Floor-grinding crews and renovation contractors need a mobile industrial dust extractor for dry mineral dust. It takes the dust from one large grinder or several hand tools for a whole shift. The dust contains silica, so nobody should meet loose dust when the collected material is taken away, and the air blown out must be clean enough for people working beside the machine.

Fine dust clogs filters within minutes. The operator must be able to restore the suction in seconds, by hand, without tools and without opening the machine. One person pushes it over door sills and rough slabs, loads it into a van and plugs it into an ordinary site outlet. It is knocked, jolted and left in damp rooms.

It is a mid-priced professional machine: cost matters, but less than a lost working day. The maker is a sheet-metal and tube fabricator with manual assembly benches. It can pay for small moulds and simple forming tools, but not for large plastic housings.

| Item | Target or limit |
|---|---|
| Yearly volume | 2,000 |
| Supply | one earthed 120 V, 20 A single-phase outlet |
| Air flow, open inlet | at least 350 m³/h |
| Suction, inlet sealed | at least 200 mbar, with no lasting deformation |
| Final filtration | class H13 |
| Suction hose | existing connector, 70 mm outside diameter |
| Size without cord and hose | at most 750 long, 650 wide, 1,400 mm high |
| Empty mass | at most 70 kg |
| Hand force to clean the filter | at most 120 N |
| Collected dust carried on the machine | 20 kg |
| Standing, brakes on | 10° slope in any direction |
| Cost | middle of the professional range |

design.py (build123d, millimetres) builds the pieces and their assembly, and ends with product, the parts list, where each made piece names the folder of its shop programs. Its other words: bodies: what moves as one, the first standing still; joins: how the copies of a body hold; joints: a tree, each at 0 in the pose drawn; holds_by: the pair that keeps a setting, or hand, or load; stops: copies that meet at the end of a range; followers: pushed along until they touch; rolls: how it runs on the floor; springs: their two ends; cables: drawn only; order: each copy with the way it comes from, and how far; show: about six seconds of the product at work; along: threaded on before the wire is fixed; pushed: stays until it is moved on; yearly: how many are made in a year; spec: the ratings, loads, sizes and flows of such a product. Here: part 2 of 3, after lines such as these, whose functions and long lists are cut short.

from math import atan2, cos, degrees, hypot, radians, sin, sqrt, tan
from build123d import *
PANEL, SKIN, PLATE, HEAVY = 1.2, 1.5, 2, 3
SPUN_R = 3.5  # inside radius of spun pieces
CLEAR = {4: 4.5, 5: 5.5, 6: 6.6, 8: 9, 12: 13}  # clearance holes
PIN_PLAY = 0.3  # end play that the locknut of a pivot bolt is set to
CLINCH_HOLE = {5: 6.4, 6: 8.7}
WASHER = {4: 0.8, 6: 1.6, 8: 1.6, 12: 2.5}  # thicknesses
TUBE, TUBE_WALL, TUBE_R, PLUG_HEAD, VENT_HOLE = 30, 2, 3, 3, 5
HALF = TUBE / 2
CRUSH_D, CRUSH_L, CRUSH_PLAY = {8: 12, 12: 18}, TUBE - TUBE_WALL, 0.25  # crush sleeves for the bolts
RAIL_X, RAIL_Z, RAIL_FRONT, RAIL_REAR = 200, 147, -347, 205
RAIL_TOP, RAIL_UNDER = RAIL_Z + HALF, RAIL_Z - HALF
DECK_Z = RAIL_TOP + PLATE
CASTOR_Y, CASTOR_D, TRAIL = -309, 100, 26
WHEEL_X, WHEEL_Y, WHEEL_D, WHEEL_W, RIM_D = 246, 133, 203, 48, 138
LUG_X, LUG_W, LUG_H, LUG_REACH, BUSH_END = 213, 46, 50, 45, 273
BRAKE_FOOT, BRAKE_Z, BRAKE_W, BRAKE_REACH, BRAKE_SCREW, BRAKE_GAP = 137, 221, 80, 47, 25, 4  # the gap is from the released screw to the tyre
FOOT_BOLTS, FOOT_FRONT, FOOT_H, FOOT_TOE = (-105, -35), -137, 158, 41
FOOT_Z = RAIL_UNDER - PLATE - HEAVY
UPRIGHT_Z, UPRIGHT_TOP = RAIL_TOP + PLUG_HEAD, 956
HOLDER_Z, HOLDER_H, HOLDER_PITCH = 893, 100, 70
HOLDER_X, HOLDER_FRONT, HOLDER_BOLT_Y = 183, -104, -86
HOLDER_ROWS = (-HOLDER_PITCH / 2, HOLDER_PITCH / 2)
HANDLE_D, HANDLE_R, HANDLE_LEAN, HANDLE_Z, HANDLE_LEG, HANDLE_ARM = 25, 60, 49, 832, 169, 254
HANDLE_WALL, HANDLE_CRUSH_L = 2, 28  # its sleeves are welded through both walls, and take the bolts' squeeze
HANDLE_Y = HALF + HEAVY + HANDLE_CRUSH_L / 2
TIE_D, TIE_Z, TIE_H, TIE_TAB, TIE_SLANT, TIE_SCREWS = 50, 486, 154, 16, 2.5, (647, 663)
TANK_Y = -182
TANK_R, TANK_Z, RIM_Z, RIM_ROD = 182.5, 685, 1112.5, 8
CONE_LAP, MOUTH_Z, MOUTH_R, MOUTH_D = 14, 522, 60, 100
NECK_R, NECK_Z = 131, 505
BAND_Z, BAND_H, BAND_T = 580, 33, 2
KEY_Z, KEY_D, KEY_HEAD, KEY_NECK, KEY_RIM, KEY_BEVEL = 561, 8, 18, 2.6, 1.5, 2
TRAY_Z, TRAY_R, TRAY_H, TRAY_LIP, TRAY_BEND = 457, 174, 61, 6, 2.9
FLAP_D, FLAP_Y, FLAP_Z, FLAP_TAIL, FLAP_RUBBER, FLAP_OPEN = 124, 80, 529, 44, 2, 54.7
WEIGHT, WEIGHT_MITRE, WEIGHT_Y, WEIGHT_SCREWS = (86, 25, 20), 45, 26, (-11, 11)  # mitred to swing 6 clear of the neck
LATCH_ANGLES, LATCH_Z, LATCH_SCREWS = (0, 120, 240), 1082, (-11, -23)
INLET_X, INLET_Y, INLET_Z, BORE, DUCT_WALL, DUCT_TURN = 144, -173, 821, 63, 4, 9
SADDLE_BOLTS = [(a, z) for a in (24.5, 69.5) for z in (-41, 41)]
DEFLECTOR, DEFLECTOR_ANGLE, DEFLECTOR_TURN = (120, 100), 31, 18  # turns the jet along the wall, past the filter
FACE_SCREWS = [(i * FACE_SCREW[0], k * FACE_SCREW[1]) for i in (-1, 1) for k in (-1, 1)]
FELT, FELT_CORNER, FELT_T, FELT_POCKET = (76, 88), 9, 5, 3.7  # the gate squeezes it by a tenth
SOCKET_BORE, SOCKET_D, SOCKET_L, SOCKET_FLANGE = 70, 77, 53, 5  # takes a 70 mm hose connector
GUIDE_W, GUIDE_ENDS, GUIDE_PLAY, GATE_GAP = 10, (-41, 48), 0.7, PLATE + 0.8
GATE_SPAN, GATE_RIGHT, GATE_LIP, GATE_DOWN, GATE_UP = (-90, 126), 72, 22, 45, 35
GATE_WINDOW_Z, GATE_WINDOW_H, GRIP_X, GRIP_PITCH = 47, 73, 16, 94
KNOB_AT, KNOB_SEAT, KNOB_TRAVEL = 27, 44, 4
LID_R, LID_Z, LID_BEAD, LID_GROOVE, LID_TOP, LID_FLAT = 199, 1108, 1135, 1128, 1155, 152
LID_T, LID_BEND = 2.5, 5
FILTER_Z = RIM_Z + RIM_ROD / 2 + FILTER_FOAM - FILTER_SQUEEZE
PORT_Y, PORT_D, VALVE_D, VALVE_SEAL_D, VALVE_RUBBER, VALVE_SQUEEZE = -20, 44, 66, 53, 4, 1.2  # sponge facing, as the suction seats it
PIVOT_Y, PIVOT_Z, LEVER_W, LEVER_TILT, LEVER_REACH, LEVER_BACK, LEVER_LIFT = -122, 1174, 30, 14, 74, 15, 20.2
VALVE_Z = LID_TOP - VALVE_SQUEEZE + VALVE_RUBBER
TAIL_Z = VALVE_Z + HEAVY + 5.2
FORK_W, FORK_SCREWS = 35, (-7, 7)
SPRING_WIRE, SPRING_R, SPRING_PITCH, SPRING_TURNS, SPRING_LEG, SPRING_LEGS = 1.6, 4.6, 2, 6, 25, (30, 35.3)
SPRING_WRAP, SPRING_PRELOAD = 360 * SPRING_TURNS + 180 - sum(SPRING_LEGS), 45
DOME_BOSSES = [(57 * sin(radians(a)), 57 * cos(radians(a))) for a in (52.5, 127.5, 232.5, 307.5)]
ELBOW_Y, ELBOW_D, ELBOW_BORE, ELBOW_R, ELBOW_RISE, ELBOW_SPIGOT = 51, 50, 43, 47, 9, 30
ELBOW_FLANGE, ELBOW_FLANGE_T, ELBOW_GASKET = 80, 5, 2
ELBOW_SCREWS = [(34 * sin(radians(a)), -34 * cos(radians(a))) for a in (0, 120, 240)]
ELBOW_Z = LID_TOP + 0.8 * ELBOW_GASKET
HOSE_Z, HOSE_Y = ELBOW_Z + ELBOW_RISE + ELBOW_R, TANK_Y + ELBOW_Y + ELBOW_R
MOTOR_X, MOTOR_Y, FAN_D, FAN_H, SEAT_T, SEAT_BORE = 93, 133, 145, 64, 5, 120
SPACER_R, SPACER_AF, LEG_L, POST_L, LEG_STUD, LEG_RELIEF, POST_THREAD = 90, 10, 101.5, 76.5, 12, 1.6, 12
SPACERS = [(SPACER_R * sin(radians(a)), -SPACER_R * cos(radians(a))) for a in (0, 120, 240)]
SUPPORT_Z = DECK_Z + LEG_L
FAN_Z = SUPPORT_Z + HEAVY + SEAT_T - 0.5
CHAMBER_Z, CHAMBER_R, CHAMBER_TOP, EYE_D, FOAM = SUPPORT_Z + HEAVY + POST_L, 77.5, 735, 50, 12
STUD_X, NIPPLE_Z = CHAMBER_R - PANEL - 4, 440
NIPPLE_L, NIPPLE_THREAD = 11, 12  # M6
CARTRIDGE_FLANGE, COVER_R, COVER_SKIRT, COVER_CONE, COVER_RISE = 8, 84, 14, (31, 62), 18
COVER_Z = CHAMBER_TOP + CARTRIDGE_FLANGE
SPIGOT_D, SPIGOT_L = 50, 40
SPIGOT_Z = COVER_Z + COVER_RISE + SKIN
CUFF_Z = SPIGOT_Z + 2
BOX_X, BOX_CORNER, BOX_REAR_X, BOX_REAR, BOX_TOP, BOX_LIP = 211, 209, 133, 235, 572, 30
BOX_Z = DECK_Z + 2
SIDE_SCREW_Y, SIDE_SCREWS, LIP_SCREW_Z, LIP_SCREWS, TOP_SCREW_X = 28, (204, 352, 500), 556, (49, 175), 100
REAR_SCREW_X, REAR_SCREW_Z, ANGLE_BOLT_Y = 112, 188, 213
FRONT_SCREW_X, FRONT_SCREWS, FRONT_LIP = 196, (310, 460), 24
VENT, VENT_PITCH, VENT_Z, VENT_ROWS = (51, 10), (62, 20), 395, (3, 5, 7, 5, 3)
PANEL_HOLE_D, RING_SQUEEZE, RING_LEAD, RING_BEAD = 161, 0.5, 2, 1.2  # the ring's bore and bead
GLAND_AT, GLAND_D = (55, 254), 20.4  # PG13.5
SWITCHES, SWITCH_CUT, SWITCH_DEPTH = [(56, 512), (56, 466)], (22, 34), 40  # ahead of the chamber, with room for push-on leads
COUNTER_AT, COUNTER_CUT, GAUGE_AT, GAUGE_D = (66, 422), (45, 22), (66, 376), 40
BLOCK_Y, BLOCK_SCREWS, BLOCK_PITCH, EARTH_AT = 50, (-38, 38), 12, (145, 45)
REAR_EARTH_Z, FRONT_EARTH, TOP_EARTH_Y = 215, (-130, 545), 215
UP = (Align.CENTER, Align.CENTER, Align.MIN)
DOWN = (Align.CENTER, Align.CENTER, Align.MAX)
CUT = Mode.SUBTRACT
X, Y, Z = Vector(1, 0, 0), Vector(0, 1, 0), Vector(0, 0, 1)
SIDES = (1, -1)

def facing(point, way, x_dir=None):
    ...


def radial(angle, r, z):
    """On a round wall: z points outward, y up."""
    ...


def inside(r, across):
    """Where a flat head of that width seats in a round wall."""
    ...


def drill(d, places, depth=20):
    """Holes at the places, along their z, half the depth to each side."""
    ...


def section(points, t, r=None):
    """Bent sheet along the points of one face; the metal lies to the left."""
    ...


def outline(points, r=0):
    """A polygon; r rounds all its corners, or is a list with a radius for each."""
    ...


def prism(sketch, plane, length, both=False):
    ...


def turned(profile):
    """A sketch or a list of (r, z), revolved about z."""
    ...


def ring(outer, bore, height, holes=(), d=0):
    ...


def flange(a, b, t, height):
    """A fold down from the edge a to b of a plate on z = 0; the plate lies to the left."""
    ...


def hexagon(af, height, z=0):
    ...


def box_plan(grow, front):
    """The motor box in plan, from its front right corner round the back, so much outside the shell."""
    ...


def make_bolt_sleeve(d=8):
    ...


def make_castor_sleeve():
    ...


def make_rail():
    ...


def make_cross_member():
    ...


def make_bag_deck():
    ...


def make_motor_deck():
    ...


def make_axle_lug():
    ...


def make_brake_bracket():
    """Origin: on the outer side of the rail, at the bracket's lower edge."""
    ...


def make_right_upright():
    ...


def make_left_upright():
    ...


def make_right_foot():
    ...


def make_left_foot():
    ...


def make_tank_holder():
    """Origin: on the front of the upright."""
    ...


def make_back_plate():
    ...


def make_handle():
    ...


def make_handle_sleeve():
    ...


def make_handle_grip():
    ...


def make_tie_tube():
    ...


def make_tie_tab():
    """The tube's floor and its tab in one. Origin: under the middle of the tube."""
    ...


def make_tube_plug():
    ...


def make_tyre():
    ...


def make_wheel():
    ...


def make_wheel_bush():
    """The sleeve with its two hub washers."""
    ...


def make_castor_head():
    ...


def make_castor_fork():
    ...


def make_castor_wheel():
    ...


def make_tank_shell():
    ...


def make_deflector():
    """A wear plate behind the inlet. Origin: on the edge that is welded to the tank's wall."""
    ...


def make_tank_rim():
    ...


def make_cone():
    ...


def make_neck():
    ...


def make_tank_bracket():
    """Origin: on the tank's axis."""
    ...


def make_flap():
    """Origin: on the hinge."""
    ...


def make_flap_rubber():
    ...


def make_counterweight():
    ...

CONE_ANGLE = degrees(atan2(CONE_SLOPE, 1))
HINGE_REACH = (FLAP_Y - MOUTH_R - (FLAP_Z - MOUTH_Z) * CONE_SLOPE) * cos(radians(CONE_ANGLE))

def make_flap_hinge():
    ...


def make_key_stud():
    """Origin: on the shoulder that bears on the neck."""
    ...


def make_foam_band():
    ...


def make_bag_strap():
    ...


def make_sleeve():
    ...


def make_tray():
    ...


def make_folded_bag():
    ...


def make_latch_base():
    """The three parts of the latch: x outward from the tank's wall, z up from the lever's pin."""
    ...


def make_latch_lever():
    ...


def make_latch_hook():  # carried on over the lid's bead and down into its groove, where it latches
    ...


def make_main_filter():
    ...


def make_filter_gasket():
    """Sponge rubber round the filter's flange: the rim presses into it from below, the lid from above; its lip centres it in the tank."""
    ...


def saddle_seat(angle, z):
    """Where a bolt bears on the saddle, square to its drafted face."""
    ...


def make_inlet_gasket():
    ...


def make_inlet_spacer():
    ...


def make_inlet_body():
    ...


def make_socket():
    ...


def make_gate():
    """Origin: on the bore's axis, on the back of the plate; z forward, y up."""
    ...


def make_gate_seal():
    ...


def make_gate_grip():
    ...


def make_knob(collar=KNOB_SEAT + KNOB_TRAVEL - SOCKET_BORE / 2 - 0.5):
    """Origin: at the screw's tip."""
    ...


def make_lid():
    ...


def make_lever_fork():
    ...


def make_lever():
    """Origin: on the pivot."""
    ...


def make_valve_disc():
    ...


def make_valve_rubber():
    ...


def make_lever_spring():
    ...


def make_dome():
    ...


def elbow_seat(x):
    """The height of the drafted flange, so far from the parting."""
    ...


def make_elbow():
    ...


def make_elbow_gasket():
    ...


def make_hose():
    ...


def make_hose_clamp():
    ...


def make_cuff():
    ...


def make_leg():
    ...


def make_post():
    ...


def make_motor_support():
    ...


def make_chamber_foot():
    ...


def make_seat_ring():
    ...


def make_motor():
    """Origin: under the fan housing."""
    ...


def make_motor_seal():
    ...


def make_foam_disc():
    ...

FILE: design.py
def make_chamber():
    return ring(2 * CHAMBER_R, 2 * (CHAMBER_R - PANEL), CHAMBER_TOP - CHAMBER_Z - HEAVY)


def make_gauge_chamber():
    with BuildPart() as chamber:
        add(make_chamber())
        drill(CLEAR[6], [radial(0, CHAMBER_R, NIPPLE_Z - CHAMBER_Z - HEAVY)])
    return chamber.part

def make_cartridge():
    return turned([(58, 0), (58, -296), (0, -296), (0, -300), (62, -300), (62, 0)])


def make_cartridge_flange():
    return ring(2 * COVER_R - 8, 60, CARTRIDGE_FLANGE + 1.6, [(s * STUD_X, 0) for s in SIDES], 7)  # its holes seal on the studs


def cover_points():
    r = COVER_R - SKIN
    return [(SPIGOT_D / 2 - SKIN, COVER_RISE), (COVER_CONE[0], COVER_RISE), (COVER_CONE[1], 0), (r, 0), (r, SKIN - COVER_SKIRT)]


def make_cover():
    with BuildPart() as cover:
        add(turned(section(cover_points(), SKIN, SPUN_R)))
        drill(CLEAR[8], [(s * STUD_X, 0) for s in SIDES])
    return cover.part


def make_spigot():
    return ring(SPIGOT_D, SPIGOT_D - 2 * SKIN, SPIGOT_L)


def make_thumb_nut():
    with BuildPart() as nut:
        add(turned([(4, 0), (8, 0), (8, 9), (13, 9), (13, 17), (4, 17)]))
        with Locations((0, 0, 13)):
            with PolarLocations(13, 24):
                Box(1, 1, 8, rotation=(0, 0, 45), mode=CUT)
    return nut.part


def make_front_plate():
    """Origin: on its inner face, under the middle; z forward, y up from the floor."""
    t = PANEL
    x, top = BOX_X - 3 * t, BOX_TOP - 3 * t
    with BuildPart() as plate:
        with BuildSketch():
            add(outline([(-x, BOX_Z), (x, BOX_Z), (x, top), (-x, top)]))
            for k, rows in enumerate(VENT_ROWS):
                with Locations(((k - 2) * VENT_PITCH[0], VENT_Z)):
                    with GridLocations(0, VENT_PITCH[1], 1, rows):
                        RectangleRounded(*VENT, 2, mode=CUT)
        extrude(amount=t)
        for a, b in (((x, BOX_Z), (x, top - 24)), ((x - 2, top), (2 - x, top)), ((-x, top - 24), (-x, BOX_Z))):
            add(flange(a, b, t, FRONT_LIP))
        depth = HALF + t - SIDE_SCREW_Y
        drill(CLINCH_HOLE[6], [facing((s * BOX_X, z, depth), X) for s in SIDES for z in SIDE_SCREWS])
        drill(CLINCH_HOLE[6], [facing((s * TOP_SCREW_X, BOX_TOP, depth), Y) for s in SIDES])
        drill(CLEAR[5], [(s * FRONT_SCREW_X, z) for s in SIDES for z in FRONT_SCREWS] + [FRONT_EARTH])
    return plate.part


def on_side(side, y, z, out=0):
    return facing((side * (BOX_X + out), y, z), side * X)


def on_rear(x, z, out=0):
    return facing((x, BOX_REAR + out, z), Y)


def side_screws(out=0):
    return [on_side(s, SIDE_SCREW_Y, z, out) for s in SIDES for z in SIDE_SCREWS]


def rear_screws(out=0):
    return [on_rear(s * REAR_SCREW_X, REAR_SCREW_Z, out) for s in SIDES]


def lip_screws(out=0):
    return [on_side(s, y, LIP_SCREW_Z, out) for s in SIDES for y in LIP_SCREWS] + [on_rear(s * REAR_SCREW_X, LIP_SCREW_Z, out) for s in SIDES]


def make_housing():
    with BuildPart() as shell:
        add(prism(section(box_plan(0, HALF + 1), PANEL), Plane.XY.offset(BOX_Z), BOX_TOP - 2.5 * PANEL - BOX_Z))
        drill(CLEAR[6], side_screws() + rear_screws())
        drill(CLINCH_HOLE[6], lip_screws())
        drill(CLEAR[5], [on_rear(0, REAR_EARTH_Z)])
        drill(GLAND_D + 0.4, [on_side(1, *GLAND_AT)])
        drill(GAUGE_D + 0.4, [on_side(-1, *GAUGE_AT)])
        for at, (w, h) in [(p, SWITCH_CUT) for p in SWITCHES] + [(COUNTER_AT, COUNTER_CUT)]:
            with Locations(on_side(-1, *at)):
                Box(w + 0.2, h + 0.2, 10, mode=CUT)
    return shell.part


def make_housing_seal():
    with BuildPart() as seal:
        add(prism(section(box_plan(1.5, HALF + 1), 1.5, 1.2), Plane.XY, 10))
        add(prism(section(box_plan(1.5, HALF + 1), 2.6, 0.1), Plane.XY, BOX_Z - DECK_Z + 0.3))
    return seal.part


def make_housing_angle():
    """Origin: in the corner between the deck and the housing."""
    with BuildPart() as angle:
        add(prism(section([(-32, 0), (0, 0), (0, 36)], PLATE), Plane.YZ, 13, True))
        drill(CLEAR[6], [(0, ANGLE_BOLT_Y - BOX_REAR + PANEL)])
        drill(CLINCH_HOLE[6], [facing((0, 0, REAR_SCREW_Z - DECK_Z), Y)])
    return angle.part


def make_top_panel():
    t = PANEL
    plan = [Vector(p) for p in box_plan(-t, HALF)]
    with BuildPart() as panel:
        add(prism(outline(plan), Plane.XY, t))
        for k, (a, b) in enumerate(zip(plan, plan[1:])):
            gap = (b - a).normalized() * 0.3
            add(flange(a + gap * (k > 0), b - gap * (k < 4), t, BOX_LIP))
        drill(CLEAR[5], [(0, TOP_EARTH_Y)])
        drill(PANEL_HOLE_D, [(s * MOTOR_X, MOTOR_Y) for s in SIDES])
        drill(CLEAR[6], [(s * TOP_SCREW_X, SIDE_SCREW_Y) for s in SIDES] + [Pos(0, 0, t - BOX_TOP) * p for p in lip_screws()])
    return panel.part


def make_panel_ring():
    """Origin: under the top panel."""
    r, hole = CHAMBER_R - RING_SQUEEZE, PANEL_HOLE_D / 2
    return turned([(r, 0), (r + RING_LEAD, -4), (hole, -4), (hole + RING_BEAD, -1.2), (hole + RING_BEAD, 0), (hole, 0), (hole, PANEL),
                   (85, PANEL), (84, PANEL + 2.5), (r, PANEL + 2.5)])


# ---------------------------------------------------------------- electrics: panel face at z = 0

def snap_in(w, h, depth):
    with BuildPart() as body:
        Box(w + 4, h + 4, 2, align=UP)
        Box(w, h, depth, align=DOWN)
        add(prism(outline([(s * (h / 2 + y), -PANEL - z) for s, y, z in ((-1, 0.7, 0), (1, 0.7, 0), (1, 0, 6), (-1, 0, 6))]), Plane.YZ, 5, True))
    return body.part


def make_switch():
    with BuildPart() as switch:
        add(snap_in(*SWITCH_CUT, SWITCH_DEPTH))
        Box(18.4, 27, 18, mode=CUT)
        with Locations(facing((0, 0, -1), X)):
            Cylinder(1.5, 20)
        with Locations(*[(0, s * 8, -SWITCH_DEPTH) for s in SIDES]):
            Box(6.3, 2, 8, align=DOWN)
    return switch.part


def make_rocker():
    with BuildPart() as rocker:
        add(prism(outline([(-11, -4), (11, -4), (11, 7), (0, 5), (-11, 7)]), Plane.YZ, 9, True).rotate(Axis.X, -12).moved(Pos(0, 0, -1)))
        drill(3.2, [facing((0, 0, -1), X)], 30)
    return rocker.part


def make_hour_counter():
    with BuildPart() as counter:
        add(snap_in(*COUNTER_CUT, 24))
        with Locations((0, 0, 2)):
            Box(32, 8, 2, mode=CUT)
        with Locations(*[(s * 10, 0, -24) for s in SIDES]):
            Box(6.3, 2, 8, align=DOWN)
    return counter.part


def make_gauge():
    r = GAUGE_D / 2
    return turned([(0, 4), (r - 1, 4), (r, 5), (r + 3, 4), (r + 3, 0), (r, 0), (r, -PANEL), (r + 0.7, -PANEL), (r, -7), (r, -24), (2.5, -24), (2.5, -34), (0, -34)])


def make_nipple():
    with BuildPart() as nipple:
        add(hexagon(AF[6], 3))
        Cylinder(2.5, NIPPLE_L, align=UP)
        Cylinder(3, NIPPLE_THREAD, align=DOWN)
        drill(2.5, [(0, 0)], 2 * NIPPLE_THREAD)
    return nipple.part


def make_gland():
    with BuildPart() as gland:
        add(turned([(5.5, -9), (GLAND_D / 2, -9), (GLAND_D / 2, 0), (11, 0), (11, 22), (8.5, 68), (9, 68), (9, 79), (5.5, 79)]))
        add([hexagon(24, 4), hexagon(24, 16, 6)])
        with Locations(*[(0, 0, 25 + 6 * k) for k in range(7)]):
            add(ring(24, 13.5, 3), mode=CUT)  # bend guard
        drill(11, [(0, 0)], 50)  # for the cord
    return gland.part


def make_gland_nut():
    with BuildPart() as nut:
        add(hexagon(27, 6))
        drill(GLAND_D, [(0, 0)])
    return nut.part


def make_terminal_block():
    with BuildPart() as block:
        Box(88, 24, 8, align=UP)
        with GridLocations(BLOCK_PITCH, 0, 6, 1):
            Box(2, 24, 18, align=UP)
        with GridLocations(BLOCK_PITCH, 12, 5, 2):
            Cylinder(3.5, 12, align=UP)
        drill(CLEAR[4], [(x, 0) for x in BLOCK_SCREWS])
    return block.part


def make_plug():
    """NEMA 5-20P, lying on the floor."""
    with BuildPart() as plug:
        add(turned([(0, 0), (8, 0), (10, 20), (19, 28), (19, 60), (0, 60)]))
        with Locations((-6.4, 3, 60)):
            Box(1.5, 6.4, 16, align=UP)
        with Locations((7.7, 3, 60)):
            Box(6.4, 1.5, 16, align=UP)
        with Locations((0, -9, 60)):
            Cylinder(2.4, 21, align=UP)
    return plug.part


# ---------------------------------------------------------------- standard parts

AF = {4: 7, 5: 8, 6: 10, 8: 13, 12: 18}


def make_bolt(d, length):  # ISO 4017
    with BuildPart() as bolt:
        add(hexagon(AF[d], {5: 3.5, 6: 4, 8: 5.3, 12: 7.5}[d]))
        Cylinder(d / 2, length, align=DOWN)
    return bolt.part


def make_screw(d, length, head, height, socket=0):  # pan, button or socket head
    with BuildPart() as screw:
        Cylinder(head / 2, height, align=UP)
        fillet(screw.edges().group_by(Axis.Z)[-1], 0.5 if height == d else 0.6 * height)
        Cylinder(d / 2, length, align=DOWN)
        if socket:
            add(hexagon(socket, height, height / 2), mode=CUT)
        else:
            with Locations((0, 0, height), Pos(0, 0, height) * Rot(0, 0, 90)):
                Box(d, 0.9, height, mode=CUT)
    return screw.part


def make_nut(d, lock=True):  # ISO 10511, ISO 4032
    height, whole = {4: (3.2, 5), 5: (4.7, 6.2), 6: (5.2, 7), 8: (6.8, 9.2), 12: (10.8, 14.4)}[d]
    with BuildPart() as nut:
        add(hexagon(AF[d], height))
        if lock:
            Cylinder(0.45 * AF[d], whole, align=UP)
        drill(d, [(0, 0)], 40)
    return nut.part


def make_washer(d):  # ISO 7089
    return ring(*{4: (9, 4.3), 6: (12, 6.4), 8: (16, 8.4), 12: (24, 13)}[d], WASHER[d])


def make_clinch_nut(d):
    outer, height = {5: (8.7, 2), 6: (11, 4)}[d]
    return turned([(d / 2, -0.9), (CLINCH_HOLE[d] / 2, -0.9), (CLINCH_HOLE[d] / 2, 0), (outer / 2, 0), (outer / 2, height), (d / 2, height)])


def make_stud():
    with BuildPart() as stud:
        Cylinder(4, 50, align=DOWN)
    return stud.part


# ---------------------------------------------------------------- places

def behind(places, depth):
    """The places of nuts: so far behind their screws' heads, and facing the other way."""
    return [p * Pos(0, 0, -depth) * Rot(180, 0, 0) for p in places]


def raised(places, height):
    return [p * Pos(0, 0, height) for p in places]


TANK = Pos(0, TANK_Y, 0)
INLET = TANK * Pos(0, 0, INLET_Z)
SOCKET = INLET * facing((INLET_X, INLET_Y - GATE_GAP, 0), -Y)
GATE = SOCKET * Pos(0, 0, -PLATE - 0.05)
KNOB = SOCKET * facing((0, SOCKET_BORE / 2 + 0.5, KNOB_AT), Y)

FLAP = TANK * Pos(0, FLAP_Y, FLAP_Z)
PIVOT = TANK * Pos(0, PIVOT_Y, PIVOT_Z)
PORT = TANK * Pos(0, PORT_Y, 0)
SPRING = PIVOT * Rot(-SPRING_LEGS[0], 0, 0) * facing((SPRING_PITCH * SPRING_WRAP / 720, 0, 0), -X, Z)
MOTORS = [Pos(s * MOTOR_X, MOTOR_Y, 0) for s in SIDES]
STACKS = [m * Pos(x, y) for m in MOTORS for x, y in SPACERS]
STUDS = [m * Pos(s * STUD_X, 0) for m in MOTORS for s in SIDES]
ELBOWS = [TANK * Pos(s * MOTOR_X, ELBOW_Y, 0) for s in SIDES]
LATCHES = [TANK * Rot(0, 0, a - 90) * Pos(TANK_R, 0, LATCH_Z) for a in LATCH_ANGLES]
WHEELS = [facing((s * WHEEL_X, WHEEL_Y, WHEEL_D / 2), s * X) for s in SIDES]
BRAKES = [Pos(s * WHEEL_X, WHEEL_Y, 0) for s in SIDES]
CASTORS = [Pos(s * RAIL_X, CASTOR_Y, 0) for s in SIDES]

EARTHS = [Pos(*EARTH_AT, DECK_Z), facing((0, BOX_REAR - PANEL, REAR_EARTH_Z), -Y),
          facing((FRONT_EARTH[0], HALF + PANEL, FRONT_EARTH[1]), Y), facing((0, TOP_EARTH_Y, BOX_TOP - PANEL), -Z)]
NIPPLE = MOTORS[1] * radial(0, CHAMBER_R, NIPPLE_Z)
HANDS = [Rot(0, 0, 0), Rot(0, 180, 0)]
SADDLE_GRIP = hypot(*list(saddle_seat(*SADDLE_BOLTS[0]).position)[:2]) - inside(TANK_R - SKIN, 12)
FLAP_UNDER = MOUTH_Z - FLAP_RUBBER - PLATE
PLUG_AT = Vector(760, GLAND_AT[0] + 60, 19)

if __name__ == "__main__":
    plugs = ([facing((s * RAIL_X, y, RAIL_Z), way) for y, way in ((RAIL_FRONT, -Y), (RAIL_REAR, Y)) for s in SIDES]
             + [facing((s * RAIL_X, 0, z), way) for s in SIDES for z, way in ((UPRIGHT_TOP, Z), (UPRIGHT_Z, -Z))])
    axles = raised(WHEELS, BUSH_END - WHEEL_X)
    foot_bolts = [Pos(s * RAIL_X, y, RAIL_TOP) for s in SIDES for y in FOOT_BOLTS]
    handle_bolts = [facing((s * RAIL_X, -HALF - HEAVY, HOLDER_Z + z), -Y) for s in SIDES for z in HOLDER_ROWS]
    handle_sleeves = behind(handle_bolts, TUBE + 2 * HEAVY)
    tank_bolts = [facing((s * (HOLDER_X + HEAVY), HOLDER_BOLT_Y, HOLDER_Z + z), s * X) for s in SIDES for z in HOLDER_ROWS]
    inlet_bolts = [INLET * saddle_seat(*bolt) for bolt in SADDLE_BOLTS]
    deflector = INLET * Pos(radial(DEFLECTOR_ANGLE, TANK_R - SKIN, 0).position) * Rot(0, 0, -DEFLECTOR_TURN) * facing((0, 0, 0), -X)
    keys = [TANK * radial(s * 90, NECK_R, KEY_Z) for s in SIDES]
    latch_screws = [TANK * radial(a, TANK_R + HEAVY, LATCH_Z + z) for a in LATCH_ANGLES for z in LATCH_SCREWS]
    latch_washers = behind(latch_screws, TANK_R + HEAVY - inside(TANK_R - SKIN, 9))
    dome_screws = [PORT * facing((x, y, LID_TOP - LID_T), -Z) for x, y in DOME_BOSSES]
    lid_screws = [e * Pos(x, y, LID_TOP) for e in ELBOWS for x, y in ELBOW_SCREWS] + [TANK * Pos(x, PIVOT_Y, LID_TOP) for x in FORK_SCREWS]
    top_screws = [Pos(s * TOP_SCREW_X, SIDE_SCREW_Y, BOX_TOP) for s in SIDES]
    housing_screws, panel_screws = side_screws() + rear_screws(), lip_screws(PANEL) + top_screws
    angle_bolts = [Pos(s * REAR_SCREW_X, ANGLE_BOLT_Y, DECK_Z + PLATE) for s in SIDES]
    block_screws = [Pos(x, BLOCK_Y, DECK_Z + 8) for x in BLOCK_SCREWS]
    flap_bolt, lever_bolt = FLAP * facing((FLAP_TAIL / 2 + PIN_PLAY, 0, 0), X), PIVOT * facing((FORK_W / 2, 0, 0), X)
    grip = GATE * facing((GRIP_X, GATE_SPAN[1], 13), Y)
    switches = [on_side(-1, *p) for p in SWITCHES]
    gland = on_side(1, *GLAND_AT)

    def copies(piece, places):
        return [place * piece for place in places]

    assembly = Compound(children=[
        *copies(make_rail(), [Pos(s * RAIL_X, 0, RAIL_Z) for s in SIDES]),  # Rail
        Pos(0, 0, RAIL_Z) * make_cross_member(),  # Cross member-1
        Pos(0, 0, RAIL_UNDER - PLATE) * make_bag_deck(),  # Bag deck-1
        Pos(0, 0, RAIL_TOP) * make_motor_deck(),  # Motor deck-1
        *copies(make_axle_lug(), [Pos(s * LUG_X, WHEEL_Y, RAIL_UNDER) * Rot(0, 0, 90 - 90 * s) for s in SIDES]),  # Axle lug
        Pos(RAIL_X, 0, UPRIGHT_Z) * make_right_upright(),  # Right upright-1
        Pos(-RAIL_X, 0, UPRIGHT_Z) * make_left_upright(),  # Left upright-1
        Pos(RAIL_X, 0, FOOT_Z) * make_right_foot(),  # Right foot-1
        Pos(-RAIL_X, 0, FOOT_Z) * make_left_foot(),  # Left foot-1
        *copies(make_tube_plug(), plugs),  # Tube plug
        *copies(make_bolt_sleeve(), raised(foot_bolts + raised(handle_bolts, -HEAVY), -CRUSH_L)),  # Bolt sleeve
        *copies(make_castor_sleeve(), raised(CASTORS, RAIL_TOP - CRUSH_L)),  # Castor sleeve
        *copies(make_bolt(8, 45), foot_bolts),  # Foot bolt
        *copies(make_nut(8), behind(foot_bolts, RAIL_TOP - FOOT_Z)),  # Foot nut
        *copies(make_castor_head(), CASTORS),  # Castor head
        *copies(make_castor_fork(), CASTORS),  # Castor fork
        *copies(make_castor_wheel(), [c * facing((0, TRAIL, CASTOR_D / 2), X) for c in CASTORS]),  # Castor wheel
        *copies(make_washer(12), raised(CASTORS, RAIL_TOP)),  # Castor washer
        *copies(make_bolt(12, 50), raised(CASTORS, RAIL_TOP + WASHER[12])),  # Castor bolt
        *copies(make_wheel(), [WHEELS[0], WHEELS[1] * Rot(0, 0, 30)]),  # Wheel
        *copies(make_tyre(), WHEELS),  # Tyre
        *copies(make_wheel_bush(), WHEELS),  # Wheel bush
        *copies(make_washer(12), axles),  # Axle washer
        *copies(make_bolt(12, 90), raised(axles, WASHER[12])),  # Axle bolt
        *copies(make_nut(12), behind(axles, BUSH_END - LUG_X + HEAVY)),  # Axle nut
        *copies(make_brake_bracket(), [Pos(s * (RAIL_X + HALF), WHEEL_Y, BRAKE_FOOT) * Rot(0, 0, 90 - 90 * s) for s in SIDES]),  # Brake bracket
        *copies(make_nut(8, False), behind(raised(BRAKES, BRAKE_Z), HEAVY)),  # Brake nut
        *copies(make_knob(BRAKE_SCREW), raised(BRAKES, WHEEL_D + BRAKE_GAP)),  # Brake knob
        *copies(make_tank_holder(), [Pos(0, -HALF, HOLDER_Z) * h * Pos(RAIL_X, 0) for h in HANDS]),  # Tank holder
        facing((0, HALF, HOLDER_Z), Y) * make_back_plate(),  # Back plate-1
        Pos(0, HANDLE_Y, HANDLE_Z) * make_handle(),  # Handle-1
        Pos(0, HANDLE_Y, HANDLE_Z) * make_handle_grip(),  # Handle grip-1
        *copies(make_handle_sleeve(), handle_sleeves),  # Handle sleeve
        *copies(make_screw(8, 75, 13, 8, 6), handle_bolts),  # Handle bolt
        *copies(make_nut(8), raised(handle_sleeves, HANDLE_CRUSH_L)),  # Handle nut
        Pos(RAIL_X, -HALF - PLATE - TIE_D / 2, TIE_Z + PLATE) * make_tie_tube(),  # Tie tube-1
        Pos(RAIL_X, -HALF - PLATE - TIE_D / 2, TIE_Z) * make_tie_tab(),  # Tie tab-1
        *copies(make_screw(4.2, 13, 8, 3.5), [facing((RAIL_X, -HALF - PLATE, z), -Y) for z in TIE_SCREWS]),  # Tie screw

        TANK * Pos(0, 0, TANK_Z) * make_tank_shell(),  # Tank shell-1
        deflector * make_deflector(),  # Deflector-1
        TANK * Pos(0, 0, RIM_Z) * make_tank_rim(),  # Tank rim-1
        TANK * Pos(0, 0, MOUTH_Z) * make_cone(),  # Cone-1
        TANK * Pos(0, 0, NECK_Z) * make_neck(),  # Neck-1
        *copies(make_tank_bracket(), [TANK * Pos(0, 0, HOLDER_Z) * h for h in HANDS]),  # Tank bracket
        *copies(make_washer(8), tank_bolts),  # Tank washer
        *copies(make_bolt(8, 16), raised(tank_bolts, WASHER[8])),  # Tank bolt
        *copies(make_nut(8, False), behind(tank_bolts, 2 * HEAVY)),  # Tank nut
        FLAP * Rot(-90 - CONE_ANGLE, 0, 0) * Pos(0, 0, -HINGE_REACH) * make_flap_hinge(),  # Flap hinge-1
        FLAP * make_flap(),  # Flap-1
        TANK * Pos(0, 0, FLAP_UNDER + PLATE) * make_flap_rubber(),  # Flap rubber-1
        TANK * Pos(0, FLAP_Y + WEIGHT_Y, FLAP_UNDER + PLATE) * make_counterweight(),  # Counterweight-1
        *copies(make_screw(5, 12, 9.5, 2.75, 3), [TANK * facing((x, FLAP_Y + WEIGHT_Y, FLAP_UNDER), -Z) for x in WEIGHT_SCREWS]),  # Weight screw
        flap_bolt * make_bolt(6, 55),  # Flap pin-1
        *copies(make_nut(6), behind([flap_bolt], FLAP_TAIL + 2 * PIN_PLAY)),  # Flap pin nut
        *copies(make_key_stud(), keys),  # Key stud
        *copies(make_nut(5), behind(keys, NECK_R - inside(NECK_R - SKIN, 9.2))),  # Key nut
        TANK * Pos(0, 0, BAND_Z) * make_foam_band(),  # Foam band-1
        TANK * Pos(0, 0, BAND_Z + 1.5) * make_bag_strap(),  # Bag strap-1
        TANK * Pos(0, 0, TRAY_Z + PANEL) * make_sleeve(),  # Sleeve-1
        TANK * Pos(0, 0, TRAY_Z) * make_tray(),  # Tray-1
        TANK * Pos(0, 0, TRAY_Z + PANEL) * make_folded_bag(),  # Folded bag-1
        *copies(make_latch_base(), LATCHES),  # Latch base
        *copies(make_latch_lever(), LATCHES),  # Latch lever
        *copies(make_latch_hook(), LATCHES),  # Latch hook
        *copies(make_screw(4, 12, 8, 3.1), latch_screws),  # Latch screw
        *copies(make_washer(4), latch_washers),  # Latch washer
        *copies(make_nut(4), raised(latch_washers, WASHER[4])),  # Latch nut
        TANK * Pos(0, 0, FILTER_Z) * make_main_filter(),  # Main filter-1
        TANK * Pos(0, 0, FILTER_Z) * make_filter_gasket(),  # Filter gasket-1

        INLET * make_inlet_gasket(),  # Inlet gasket-1
        *copies(make_inlet_spacer(), [INLET * radial(a, TANK_R, z) for a, z in SADDLE_BOLTS]),  # Inlet spacer
        INLET * make_inlet_body(),  # Inlet body-1
        *copies(make_washer(6), inlet_bolts),  # Inlet washer
        *copies(make_bolt(6, 20), raised(inlet_bolts, WASHER[6])),  # Inlet bolt
        *copies(make_nut(6), behind(inlet_bolts, SADDLE_GRIP)),  # Inlet nut
        SOCKET * Pos(0, 0, -GATE_GAP - FELT_POCKET) * make_gate_seal(),  # Gate seal-1
        GATE * make_gate(),  # Gate-1
        grip * make_gate_grip(),  # Gate grip-1
        *copies(make_screw(5, 10, 9.5, 2.75, 3), behind([grip * Pos(s * GRIP_PITCH / 2, 0) for s in SIDES], PLATE)),  # Grip screw
        SOCKET * make_socket(),  # Socket-1
        *copies(make_screw(5, 16, 8.5, 5, 4), [SOCKET * Pos(x, y, SOCKET_FLANGE) for x, y in FACE_SCREWS]),  # Socket screw
        KNOB * make_knob(),  # Knob-1

        TANK * Pos(0, 0, LID_Z) * make_lid(),  # Lid-1
        *copies(make_clinch_nut(5), behind(lid_screws, LID_T)),  # Lid nut
        TANK * Pos(0, PIVOT_Y, LID_TOP) * make_lever_fork(),  # Lever fork-1
        *copies(make_screw(5, 8, 9.5, 2.75, 3), raised(lid_screws[6:], PLATE)),  # Fork screw
        PIVOT * make_lever(),  # Lever-1
        SPRING * make_lever_spring(),  # Lever spring-1
        lever_bolt * make_bolt(6, 45),  # Lever pin-1
        *copies(make_nut(6), behind([lever_bolt], FORK_W + PIN_PLAY)),  # Lever pin nut
        PORT * Pos(0, 0, VALVE_Z) * make_valve_disc(),  # Valve disc-1
        PORT * Pos(0, 0, VALVE_Z - VALVE_RUBBER) * make_valve_rubber(),  # Valve rubber-1
        PORT * facing((0, 0, VALVE_Z), -Z) * make_bolt(6, 20),  # Valve screw-1
        PORT * Pos(0, 0, VALVE_Z + HEAVY) * make_nut(6, False),  # Valve nut-1
        PORT * Pos(0, 0, TAIL_Z + HEAVY) * make_nut(6),  # Valve locknut-1
        PORT * Pos(0, 0, LID_TOP) * make_dome(),  # Dome-1
        *copies(make_washer(4), dome_screws),  # Dome washer
        *copies(make_screw(4.2, 13, 8, 3.5), raised(dome_screws, WASHER[4])),  # Dome screw
        *copies(make_elbow_gasket(), raised(ELBOWS, LID_TOP)),  # Elbow gasket
        *copies(make_elbow(), raised(ELBOWS, ELBOW_Z)),  # Elbow
        *copies(make_screw(5, 12, 8.5, 5, 4), [e * Pos(x, y, ELBOW_Z + elbow_seat(max(abs(x) - 4.25, 0))) for e in ELBOWS for x, y in ELBOW_SCREWS]),  # Elbow screw
        *copies(make_hose(), [Pos(s * MOTOR_X, HOSE_Y, HOSE_Z) for s in SIDES]),  # Hose
        *copies(make_hose_clamp(), [facing((s * MOTOR_X, HOSE_Y + 17, HOSE_Z), -Y) for s in SIDES]),  # Hose clamp
        *copies(make_cuff(), raised(MOTORS, CUFF_Z)),  # Cuff

        *copies(make_leg(), raised(STACKS, DECK_Z)),  # Leg
        *copies(make_nut(6), behind(raised(STACKS, DECK_Z), PLATE)),  # Leg nut
        *copies(make_motor_support(), raised(MOTORS, SUPPORT_Z)),  # Motor support
        *copies(make_post(), raised(STACKS, SUPPORT_Z + HEAVY)),  # Post
        *copies(make_foam_disc(), raised(MOTORS, DECK_Z)),  # Foam disc
        *copies(make_seat_ring(), raised(MOTORS, SUPPORT_Z + HEAVY)),  # Seat ring
        *copies(make_motor(), raised(MOTORS, FAN_Z)),  # Motor
        *copies(make_motor_seal(), raised(MOTORS, CHAMBER_Z - FOAM)),  # Motor seal
        *copies(make_chamber_foot(), raised(MOTORS, CHAMBER_Z)),  # Chamber foot
        MOTORS[0] * Pos(0, 0, CHAMBER_Z + HEAVY) * make_chamber(),  # Chamber-1
        MOTORS[1] * Pos(0, 0, CHAMBER_Z + HEAVY) * make_gauge_chamber(),  # Gauge chamber-1
        *copies(make_stud(), raised(STUDS, COVER_Z + 19)),  # Cover stud
        *copies(make_bolt(6, 12), raised(STACKS, CHAMBER_Z + HEAVY)),  # Chamber screw
        *copies(make_cartridge(), raised(MOTORS, CHAMBER_TOP - 1.6)),  # HEPA filter
        *copies(make_cartridge_flange(), raised(MOTORS, CHAMBER_TOP - 1.6)),  # HEPA gasket
        *copies(make_cover(), raised(MOTORS, COVER_Z)),  # Cover
        *copies(make_spigot(), raised(MOTORS, SPIGOT_Z)),  # Spigot
        *copies(make_washer(8), raised(STUDS, COVER_Z + SKIN)),  # Sealing washer
        *copies(make_thumb_nut(), raised(STUDS, COVER_Z + SKIN + WASHER[8])),  # Thumb nut

        facing((0, HALF + PANEL, 0), -Y) * make_front_plate(),  # Front plate-1
        *copies(make_screw(4.8, 13, 9.1, 4), [facing((s * FRONT_SCREW_X, HALF + PANEL, z), Y) for s in SIDES for z in FRONT_SCREWS]),  # Front screw
        *copies(make_clinch_nut(6), behind(side_screws() + top_screws, 2 * PANEL)),  # Front nut
        Pos(0, 0, 0) * make_housing(),  # Housing-1
        *copies(make_clinch_nut(6), behind(lip_screws(), PANEL)),  # Housing nut
        Pos(0, 0, DECK_Z) * make_housing_seal(),  # Housing seal-1
        *copies(make_housing_angle(), [Pos(s * REAR_SCREW_X, BOX_REAR - PANEL, DECK_Z) for s in SIDES]),  # Housing angle
        *copies(make_clinch_nut(6), behind(rear_screws(), PANEL + PLATE)),  # Angle clinch nut
        *copies(make_bolt(6, 12), angle_bolts),  # Angle bolt
        *copies(make_nut(6), behind(angle_bolts, 2 * PLATE)),  # Angle nut
        *copies(make_washer(6), housing_screws),  # Housing washer
        *copies(make_bolt(6, 12), raised(housing_screws, WASHER[6])),  # Housing screw

        Pos(0, 0, BOX_TOP - PANEL) * make_top_panel(),  # Top panel-1
        *copies(make_panel_ring(), raised(MOTORS, BOX_TOP - PANEL)),  # Panel ring
        *copies(make_washer(6), panel_screws),  # Panel washer
        *copies(make_bolt(6, 12), raised(panel_screws, WASHER[6])),  # Panel screw
        *copies(make_switch(), switches),  # Switch
        *copies(make_rocker(), switches),  # Rocker
        on_side(-1, *COUNTER_AT) * make_hour_counter(),  # Hour counter-1
        on_side(-1, *GAUGE_AT) * make_gauge(),  # Gauge-1
        NIPPLE * make_washer(6),  # Nipple washer-1
        NIPPLE * Pos(0, 0, WASHER[6]) * make_nipple(),  # Nipple-1
        *copies(make_nut(6), behind([NIPPLE], CHAMBER_R - inside(CHAMBER_R - PANEL, 11.5))),  # Nipple nut
        gland * make_gland(),  # Gland-1
        *copies(make_gland_nut(), behind([gland * Rot(0, 0, 90)], PANEL)),  # Gland nut
        Pos(0, BLOCK_Y, DECK_Z) * make_terminal_block(),  # Terminal block-1
        *copies(make_screw(4, 16, 8, 3.1), block_screws),  # Block screw
        *copies(make_nut(4), behind(block_screws, 8 + PLATE)),  # Block nut
        *copies(make_bolt(5, 16), behind(EARTHS[:1], PLATE) + behind(EARTHS[1:], PANEL)),  # Earth stud
        *copies(make_nut(5, False), EARTHS),  # Earth nut
        *copies(make_nut(5), raised(EARTHS, 4.7)),  # Earth locknut
        facing(PLUG_AT, X) * make_plug(),  # Plug-1
    ])


# ---------------------------------------------------------------- the product

def each(name, count, first=1):
    return [f"{name}-{k}" for k in range(first, first + count)]


def made(material, finish, *names, **words):
    return {name: {"folder": name.lower().replace(" ", "_"), "material": material, "finish": finish, **words} for name in names}


def bought(what, *names, **words):
    return {name: {"bought": what, **words} for name in names}


def thread(d, pitch, start, end, male=False):
    return {"male": male, "d": d, "pitch": pitch, "from": list(start), "to": list(end)}


def pairs(first, second, how):
    return [[a, b, how] for a, b in zip(first, second)]


def put(names, way=None, travel=None, **words):
    return {"put": [names] if isinstance(names, str) else names, **({"from": list(way), "travel": travel} if way else {}), **words}


def group(name, *steps):
    return {"group": name, "steps": list(steps)}


def along(places, names, travel, sign=1):
    """One step a copy, each along the z of its place."""
    return [put(name, Plane(p).z_dir * sign, travel) for name, p in zip(names, places)]


def earthed(k):
    inward = Plane(EARTHS[k - 1]).z_dir
    return put(f"Earth stud-{k}", -inward, 25), put(f"Earth nut-{k}", inward, 20), put(f"Earth locknut-{k}", inward, 20)


def spot(place, *point):
    return list((place * Pos(*point)).position)


def wire(finish, *stations, d=3):
    return {"d": d, "finish": finish, "through": [["frame", list(point), list(way)] for point, way in stations]}


def terminal(k, row):
    return ((k - 2) * BLOCK_PITCH, BLOCK_Y + 6 * row, DECK_Z + 12)


FRAME, BODY, ZINC, RUBBER, BLACK = "dark grey paint", "light grey paint", "zinc steel", "black rubber", "black plastic"
LEFT_RIGHT = [(1, X), (2, -X)]
SWITCH_TABS = [[spot(on_side(-1, *p), 0, s * 8, -SWITCH_DEPTH - 8) for s in SIDES] for p in SWITCHES]
COUNTER_TABS = [spot(on_side(-1, *COUNTER_AT), s * 10, 0, -32) for s in SIDES]
BRUSHES = [[spot(m, s * 44, 0, FAN_Z - 55) for s in SIDES] for m in MOTORS]
HOOKS_OFF = {f"Latch {part}-{k}": list(Plane(p).x_dir * 24) for k, p in enumerate(LATCHES, 1) for part in ("lever", "hook")}
CORD_END = (BOX_X - 22, *GLAND_AT)
CHAMBER_LUGS = [Vector(spot(STACKS[k], 0, 0, CHAMBER_Z + HEAVY + 2)) for k in (0, 3)]
TANK_LUGS = [Vector(-HOLDER_X - HEAVY - WASHER[8], HOLDER_BOLT_Y, HOLDER_Z + z) for z in HOLDER_ROWS]
LID_LUG = Vector(spot(ELBOWS[1], *ELBOW_SCREWS[1], ELBOW_Z + ELBOW_FLANGE_T + 1))

product = {
    "name": "Two-motor dust extractor",
    "yearly": 2000,
    "pieces": {
        **made("mild steel S235", FRAME, "Rail", "Cross member", "Bag deck", "Motor deck", "Right upright", "Left upright", "Right foot", "Left foot",
               "Tank holder", "Back plate", "Handle", "Handle sleeve", "Tie tube", "Tie tab", "Brake bracket"),
        **made("steel DC01", BODY, "Tank shell", "Cone", "Neck", "Flap hinge", "Sleeve", "Tray", "Lid", "Chamber", "Gauge chamber", "Cover",
               "Front plate", "Housing", "Top panel"),
        **made("mild steel S235", BODY, "Deflector", "Tank rim", "Tank bracket", "Chamber foot", "Spigot"),
        **made("steel DC01", ZINC, "Gate", "Lever fork", "Housing angle"),
        **made("mild steel S235", ZINC, "Lever"), **made("structural steel S355", FRAME, "Axle lug"),
        **made("mild steel S235", ZINC, "Bolt sleeve", "Castor sleeve", "Inlet spacer", "Valve disc", "Motor support"),
        **made("mild steel S235", ZINC, "Counterweight", threads=[thread(5, 0.8, (x, 0, 0), (x, 0, WEIGHT[2])) for x in WEIGHT_SCREWS]),
        **made("aluminium 5052-H32", "aluminium", "Flap"),
        **made("aluminium A356", "aluminium", "Inlet body", "Socket", "Elbow"),
        **made("free-cutting steel 11SMnPb30", ZINC, "Key stud"),
        **made("free-cutting steel 11SMnPb30", ZINC, "Leg", threads=[thread(6, 1, (0, 0, z + s * LEG_RELIEF), (0, 0, z + s * LEG_STUD), True) for z, s in ((0, -1), (LEG_L, 1))]),
        **made("free-cutting steel 11SMnPb30", ZINC, "Post", threads=[thread(6, 1, (0, 0, z), (0, 0, z + s * POST_THREAD)) for z, s in ((0, 1), (POST_L, -1))]),
        **made("stainless spring steel 301", "stainless steel", "Lever spring"),
        **made("ABS", BLACK, "Dome"),
        **made("TPE", RUBBER, "Cuff"),
        **made("rubber EPDM", RUBBER, "Flap rubber", "Elbow gasket", "Seat ring", "Panel ring"),
        **made("felt", "grey felt", "Gate seal"),  # soft wool felt, 0.18 g/cm3 (SAE F-10)
        **made("foam", "black foam", "Foam band", "Inlet gasket", "Valve rubber", "Motor seal", "Foam disc"),  # closed-cell EPDM sponge
        **bought("tube plug 30 x 30 x 2", "Tube plug", material="LDPE", finish=BLACK),
        **bought("braked swivel castor 100, M12 threaded socket", "Castor head", material="steel", finish=ZINC,
                 threads=[thread(12, 1.75, (0, 0, RAIL_UNDER - PLATE), (0, 0, RAIL_UNDER - PLATE - 18))]),
        **bought("braked swivel castor 100, M12 threaded socket", "Castor fork", material="steel", finish=ZINC),
        **bought("braked swivel castor 100, M12 threaded socket", "Castor wheel", material="PP", finish="grey plastic"),
        **bought("wheel 203 x 48 with rubber tyre, sleeve and thread guards", "Wheel", material="PP", finish="grey plastic"),
        **bought("wheel 203 x 48 with rubber tyre, sleeve and thread guards", "Tyre", material="rubber", finish=RUBBER),
        **bought("wheel 203 x 48 with rubber tyre, sleeve and thread guards", "Wheel bush", material="steel", finish=ZINC),
        **bought("foam grip tube 24 x 2.5", "Handle grip", material="foam", finish="black foam"),
        **bought("webbing strap 30 with cam buckle", "Bag strap", material="fabric", finish="black fabric"),
        **bought("folded endless bag 22 m", "Folded bag", material="LDPE", finish="white plastic", grams=1200),  # in use it runs from under the strap over the tray to the deck
        **bought("spring-hook toggle latch 113", "Latch base", "Latch lever", material="steel", finish=ZINC),
        **bought("spring-hook toggle latch 113", "Latch hook", material="spring steel", finish=ZINC),
        **bought("antistatic conical pleated filter F8, 3.2 m2", "Main filter", material="polyester filter felt", finish="white fabric", grams=1800),  # with a steel flange and cage
        **bought("antistatic conical pleated filter F8, 3.2 m2", "Filter gasket", material="foam", finish="black foam"),  # conductive, onto a bare patch of the rim
        **bought("HEPA filter cartridge H13, 1.2 m2", "HEPA filter", material="glass-fibre filter paper", finish="white fabric", grams=450),
        **bought("HEPA filter cartridge H13, 1.2 m2", "HEPA gasket", material="rubber EPDM", finish=RUBBER),
        **bought("bridge handle 94, M5", "Gate grip", material="PA6", finish=BLACK, threads=[thread(5, 0.8, (s * GRIP_PITCH / 2, 0, 0), (s * GRIP_PITCH / 2, 0, 10)) for s in SIDES]),
        **bought("star knob screw M8", "Knob", material="steel", finish=BLACK, grams=30, threads=[thread(8, 1.25, (0, 0, 0), (0, 0, 12.5), True)]),  # plastic head
        **bought("star knob screw M8 x 25", "Brake knob", material="steel", finish=BLACK, grams=35, threads=[thread(8, 1.25, (0, 0, 0), (0, 0, BRAKE_SCREW), True)]),
        **bought("knurled thumb nut M8, 26 across", "Thumb nut", material="steel", finish=ZINC, threads=[thread(8, 1.25, (0, 0, 0), (0, 0, 17))]),
        **bought("reinforced PU suction hose 50 x 560 with a soft end", "Hose", material="TPU", finish="dark grey plastic", flexible=True),
        **bought("worm-drive hose clamp 40-60", "Hose clamp", material="stainless steel", finish="stainless steel"),
        **bought("bypass vacuum motor 120 V, 8 A rated, 1200 W peak, with thermal protector", "Motor", material="steel", finish=ZINC, grams=2400),
        **bought("rubber L-strip 10 x 2.6", "Housing seal", material="rubber EPDM", finish=RUBBER),
        **bought("snap-in rocker switch with thermal circuit breaker 125 V 10 A", "Switch", "Rocker", material="PA6 V0", finish=BLACK),
        **bought("snap-in hour counter 120 V", "Hour counter", material="ABS V0", finish=BLACK, grams=45),
        **bought("snap-in vacuum gauge 40, 0 to 400 mbar", "Gauge", material="ABS", finish=BLACK, grams=60),
        **bought("bulkhead hose nipple 5, M6", "Nipple", material="brass", finish="brass", threads=[thread(6, 1, (0, 0, 0), (0, 0, -NIPPLE_THREAD), True)]),
        **bought("cable gland PG13.5 with bend guard", "Gland", material="PA6", finish=BLACK, threads=[thread(GLAND_D, 1.41, (0, 0, 0), (0, 0, -9), True)]),
        **bought("gland locknut PG13.5", "Gland nut", material="PA6", finish=BLACK, threads=[thread(GLAND_D, 1.41, (0, 0, 0), (0, 0, 6))]),
        **bought("terminal block 5-way 600 V 25 A", "Terminal block", material="bakelite", finish=BLACK),
        **bought("earthed mains plug NEMA 5-20P 125 V 20 A", "Plug", material="PVC", finish=BLACK),
        **bought("ROD M8x50", "Cover stud", material="mild steel S235", finish="steel"),  # unplated, for welding
        # Machine screws without a locknut take a medium thread lock, which also seals the lid's clinch nuts; tapping screws go in dry
        **bought("ISO4017 M12x90", "Axle bolt"), **bought("ISO4017 M12x50", "Castor bolt"),
        **bought("ISO4762 M8x75", "Handle bolt"), **bought("ISO4017 M8x45", "Foot bolt"), **bought("ISO4017 M8x16", "Tank bolt"),
        **bought("ISO4017 M6x55", "Flap pin"), **bought("ISO4017 M6x45", "Lever pin"),
        **bought("ISO4017 M6x20", "Inlet bolt", "Valve screw"), **bought("ISO4017 M5x16", "Earth stud"),
        **bought("ISO4017 M6x12", "Chamber screw", "Angle bolt", "Housing screw", "Panel screw"),
        **bought("ISO4762 M5x16", "Socket screw"), **bought("ISO4762 M5x12", "Elbow screw"),
        **bought("ISO7380 M5x12", "Weight screw"), **bought("ISO7380 M5x10", "Grip screw"), **bought("ISO7380 M5x8", "Fork screw"),
        **bought("ISO7045 M4x16", "Block screw"), **bought("ISO7045 M4x12", "Latch screw"),
        **bought("TAPPING 4.2x13", "Tie screw", "Dome screw"), **bought("TAPPING 4.8x13", "Front screw"),
        **bought("ISO7040 M12", "Axle nut"), **bought("ISO7040 M8", "Foot nut", "Handle nut"),
        **bought("ISO4032 M8", "Tank nut", material="mild steel S235", finish=BODY),  # unplated, for welding
        **bought("ISO4032 M8", "Brake nut", material="mild steel S235", finish=FRAME),  # likewise
        **bought("ISO7040 M6", "Flap pin nut", "Inlet nut", "Lever pin nut", "Valve locknut", "Leg nut", "Angle nut", "Nipple nut"),
        **bought("ISO7040 M5", "Key nut", "Earth locknut"), **bought("ISO10511 M4", "Block nut", "Latch nut"),
        **bought("ISO4032 M6", "Valve nut"), **bought("ISO4032 M5", "Earth nut"),
        **bought("CLINCH M6", "Front nut", "Housing nut", "Angle clinch nut"), **bought("CLINCH M5", "Lid nut"),
        **bought("ISO7089 M12", "Axle washer", "Castor washer"), **bought("ISO7089 M8", "Tank washer"), **bought("ISO7089 M6", "Housing washer", "Panel washer"),
        **bought("NYLON M8", "Sealing washer"), **bought("NYLON M6", "Nipple washer"), **bought("NYLON M4", "Latch washer", "Dome washer"),  # they seal the screws' holes
        **bought("soft aluminium sealing washer M6", "Inlet washer", material="aluminium 1050-H14", finish="aluminium"),  # seals, and bonds the inlet to the tank through its bolt
    },
    "bodies": {
        "frame": [],
        "gate": ["Gate-1", "Gate grip-1", *each("Grip screw", 2)],
        "knob": ["Knob-1"],
        **{f"brake {k}": [f"Brake knob-{k}"] for k in (1, 2)},
        "lever": ["Lever-1", "Valve disc-1", "Valve rubber-1", "Valve screw-1", "Valve nut-1", "Valve locknut-1"],
        "flap": ["Flap-1", "Flap rubber-1", "Counterweight-1", *each("Weight screw", 2)],
        **{f"wheel {k}": [f"Wheel-{k}", f"Tyre-{k}"] for k in (1, 2)},
        **{f"castor {k}": [f"Castor fork-{k}"] for k in (1, 2)},
        **{f"castor wheel {k}": [f"Castor wheel-{k}"] for k in (1, 2)},
        **{f"switch {k}": [f"Rocker-{k}"] for k in (1, 2)},
        **{f"{part} {k}": [f"Latch {part}-{k}"] for k in (1, 2, 3) for part in ("lever", "hook")},
    },
    "joins": [
        # MIG welds of the trolley
        *[[f"Rail-{k}", other, "weld"] for k in (1, 2) for other in ("Cross member-1", "Bag deck-1", "Motor deck-1", f"Axle lug-{k}", f"Brake bracket-{k}")],
        *pairs(each("Brake nut", 2), each("Brake bracket", 2), "weld"),
        ["Right upright-1", "Right foot-1", "weld"], ["Left upright-1", "Left foot-1", "weld"], ["Tie tube-1", "Tie tab-1", "weld"],
        # TIG welds of the handle, the tank, the bag holder, the chambers and their covers
        *pairs(each("Handle sleeve", 4), ["Handle-1"] * 4, "weld"),
        *[["Tank shell-1", other, "weld"] for other in ("Deflector-1", "Tank rim-1", "Cone-1", *each("Tank bracket", 2))],
        *[[f"Tank nut-{k}", f"Tank bracket-{(k + 1) // 2}", "weld"] for k in (1, 2, 3, 4)],
        ["Cone-1", "Neck-1", "weld"], ["Cone-1", "Flap hinge-1", "weld"], ["Sleeve-1", "Tray-1", "weld"],
        *[[tube, other, "weld"] for k, tube in ((1, "Chamber-1"), (2, "Gauge chamber-1")) for other in (f"Chamber foot-{k}", *each("Cover stud", 2, 2 * k - 1))],
        *pairs(each("Cover", 2), each("Spigot", 2), "weld"),
        *pairs(each("Tube plug", 8), each("Rail", 2) * 2 + ["Right upright-1"] * 2 + ["Left upright-1"] * 2, "press"),
        *pairs(each("Lid nut", 8), ["Lid-1"] * 8, "press"), *pairs(each("Front nut", 8), ["Front plate-1"] * 8, "press"),
        *pairs(each("Housing nut", 6), ["Housing-1"] * 6, "press"), *pairs(each("Angle clinch nut", 2), each("Housing angle", 2), "press"),
        ["Handle grip-1", "Handle-1", "press"], ["Foam band-1", "Neck-1", "glue"], ["Bag strap-1", "Foam band-1", "clamp"],
        ["Folded bag-1", "Tray-1", "rests"], ["Flap rubber-1", "Flap-1", "glue"], ["Valve rubber-1", "Valve disc-1", "glue"],
        ["Gate seal-1", "Inlet body-1", "glue"], ["Housing seal-1", "Housing-1", "glue"],
        *pairs(each("Motor seal", 2), each("Motor", 2), "glue"), *pairs(each("Foam disc", 2), ["Motor deck-1"] * 2, "glue"),
        *pairs(each("Hose clamp", 2), each("Hose", 2), "clamp"), *pairs(each("Hose", 2), each("Elbow", 2), "clamp"),
        *pairs(each("Hose", 2), each("Cuff", 2), "press"), *pairs(each("Cuff", 2), each("Spigot", 2), "press"),
        *pairs(each("Panel ring", 2), ["Top panel-1"] * 2, "snap"),
        *[[name, "Housing-1", "snap"] for name in (*each("Switch", 2), "Hour counter-1", "Gauge-1")],
    ],
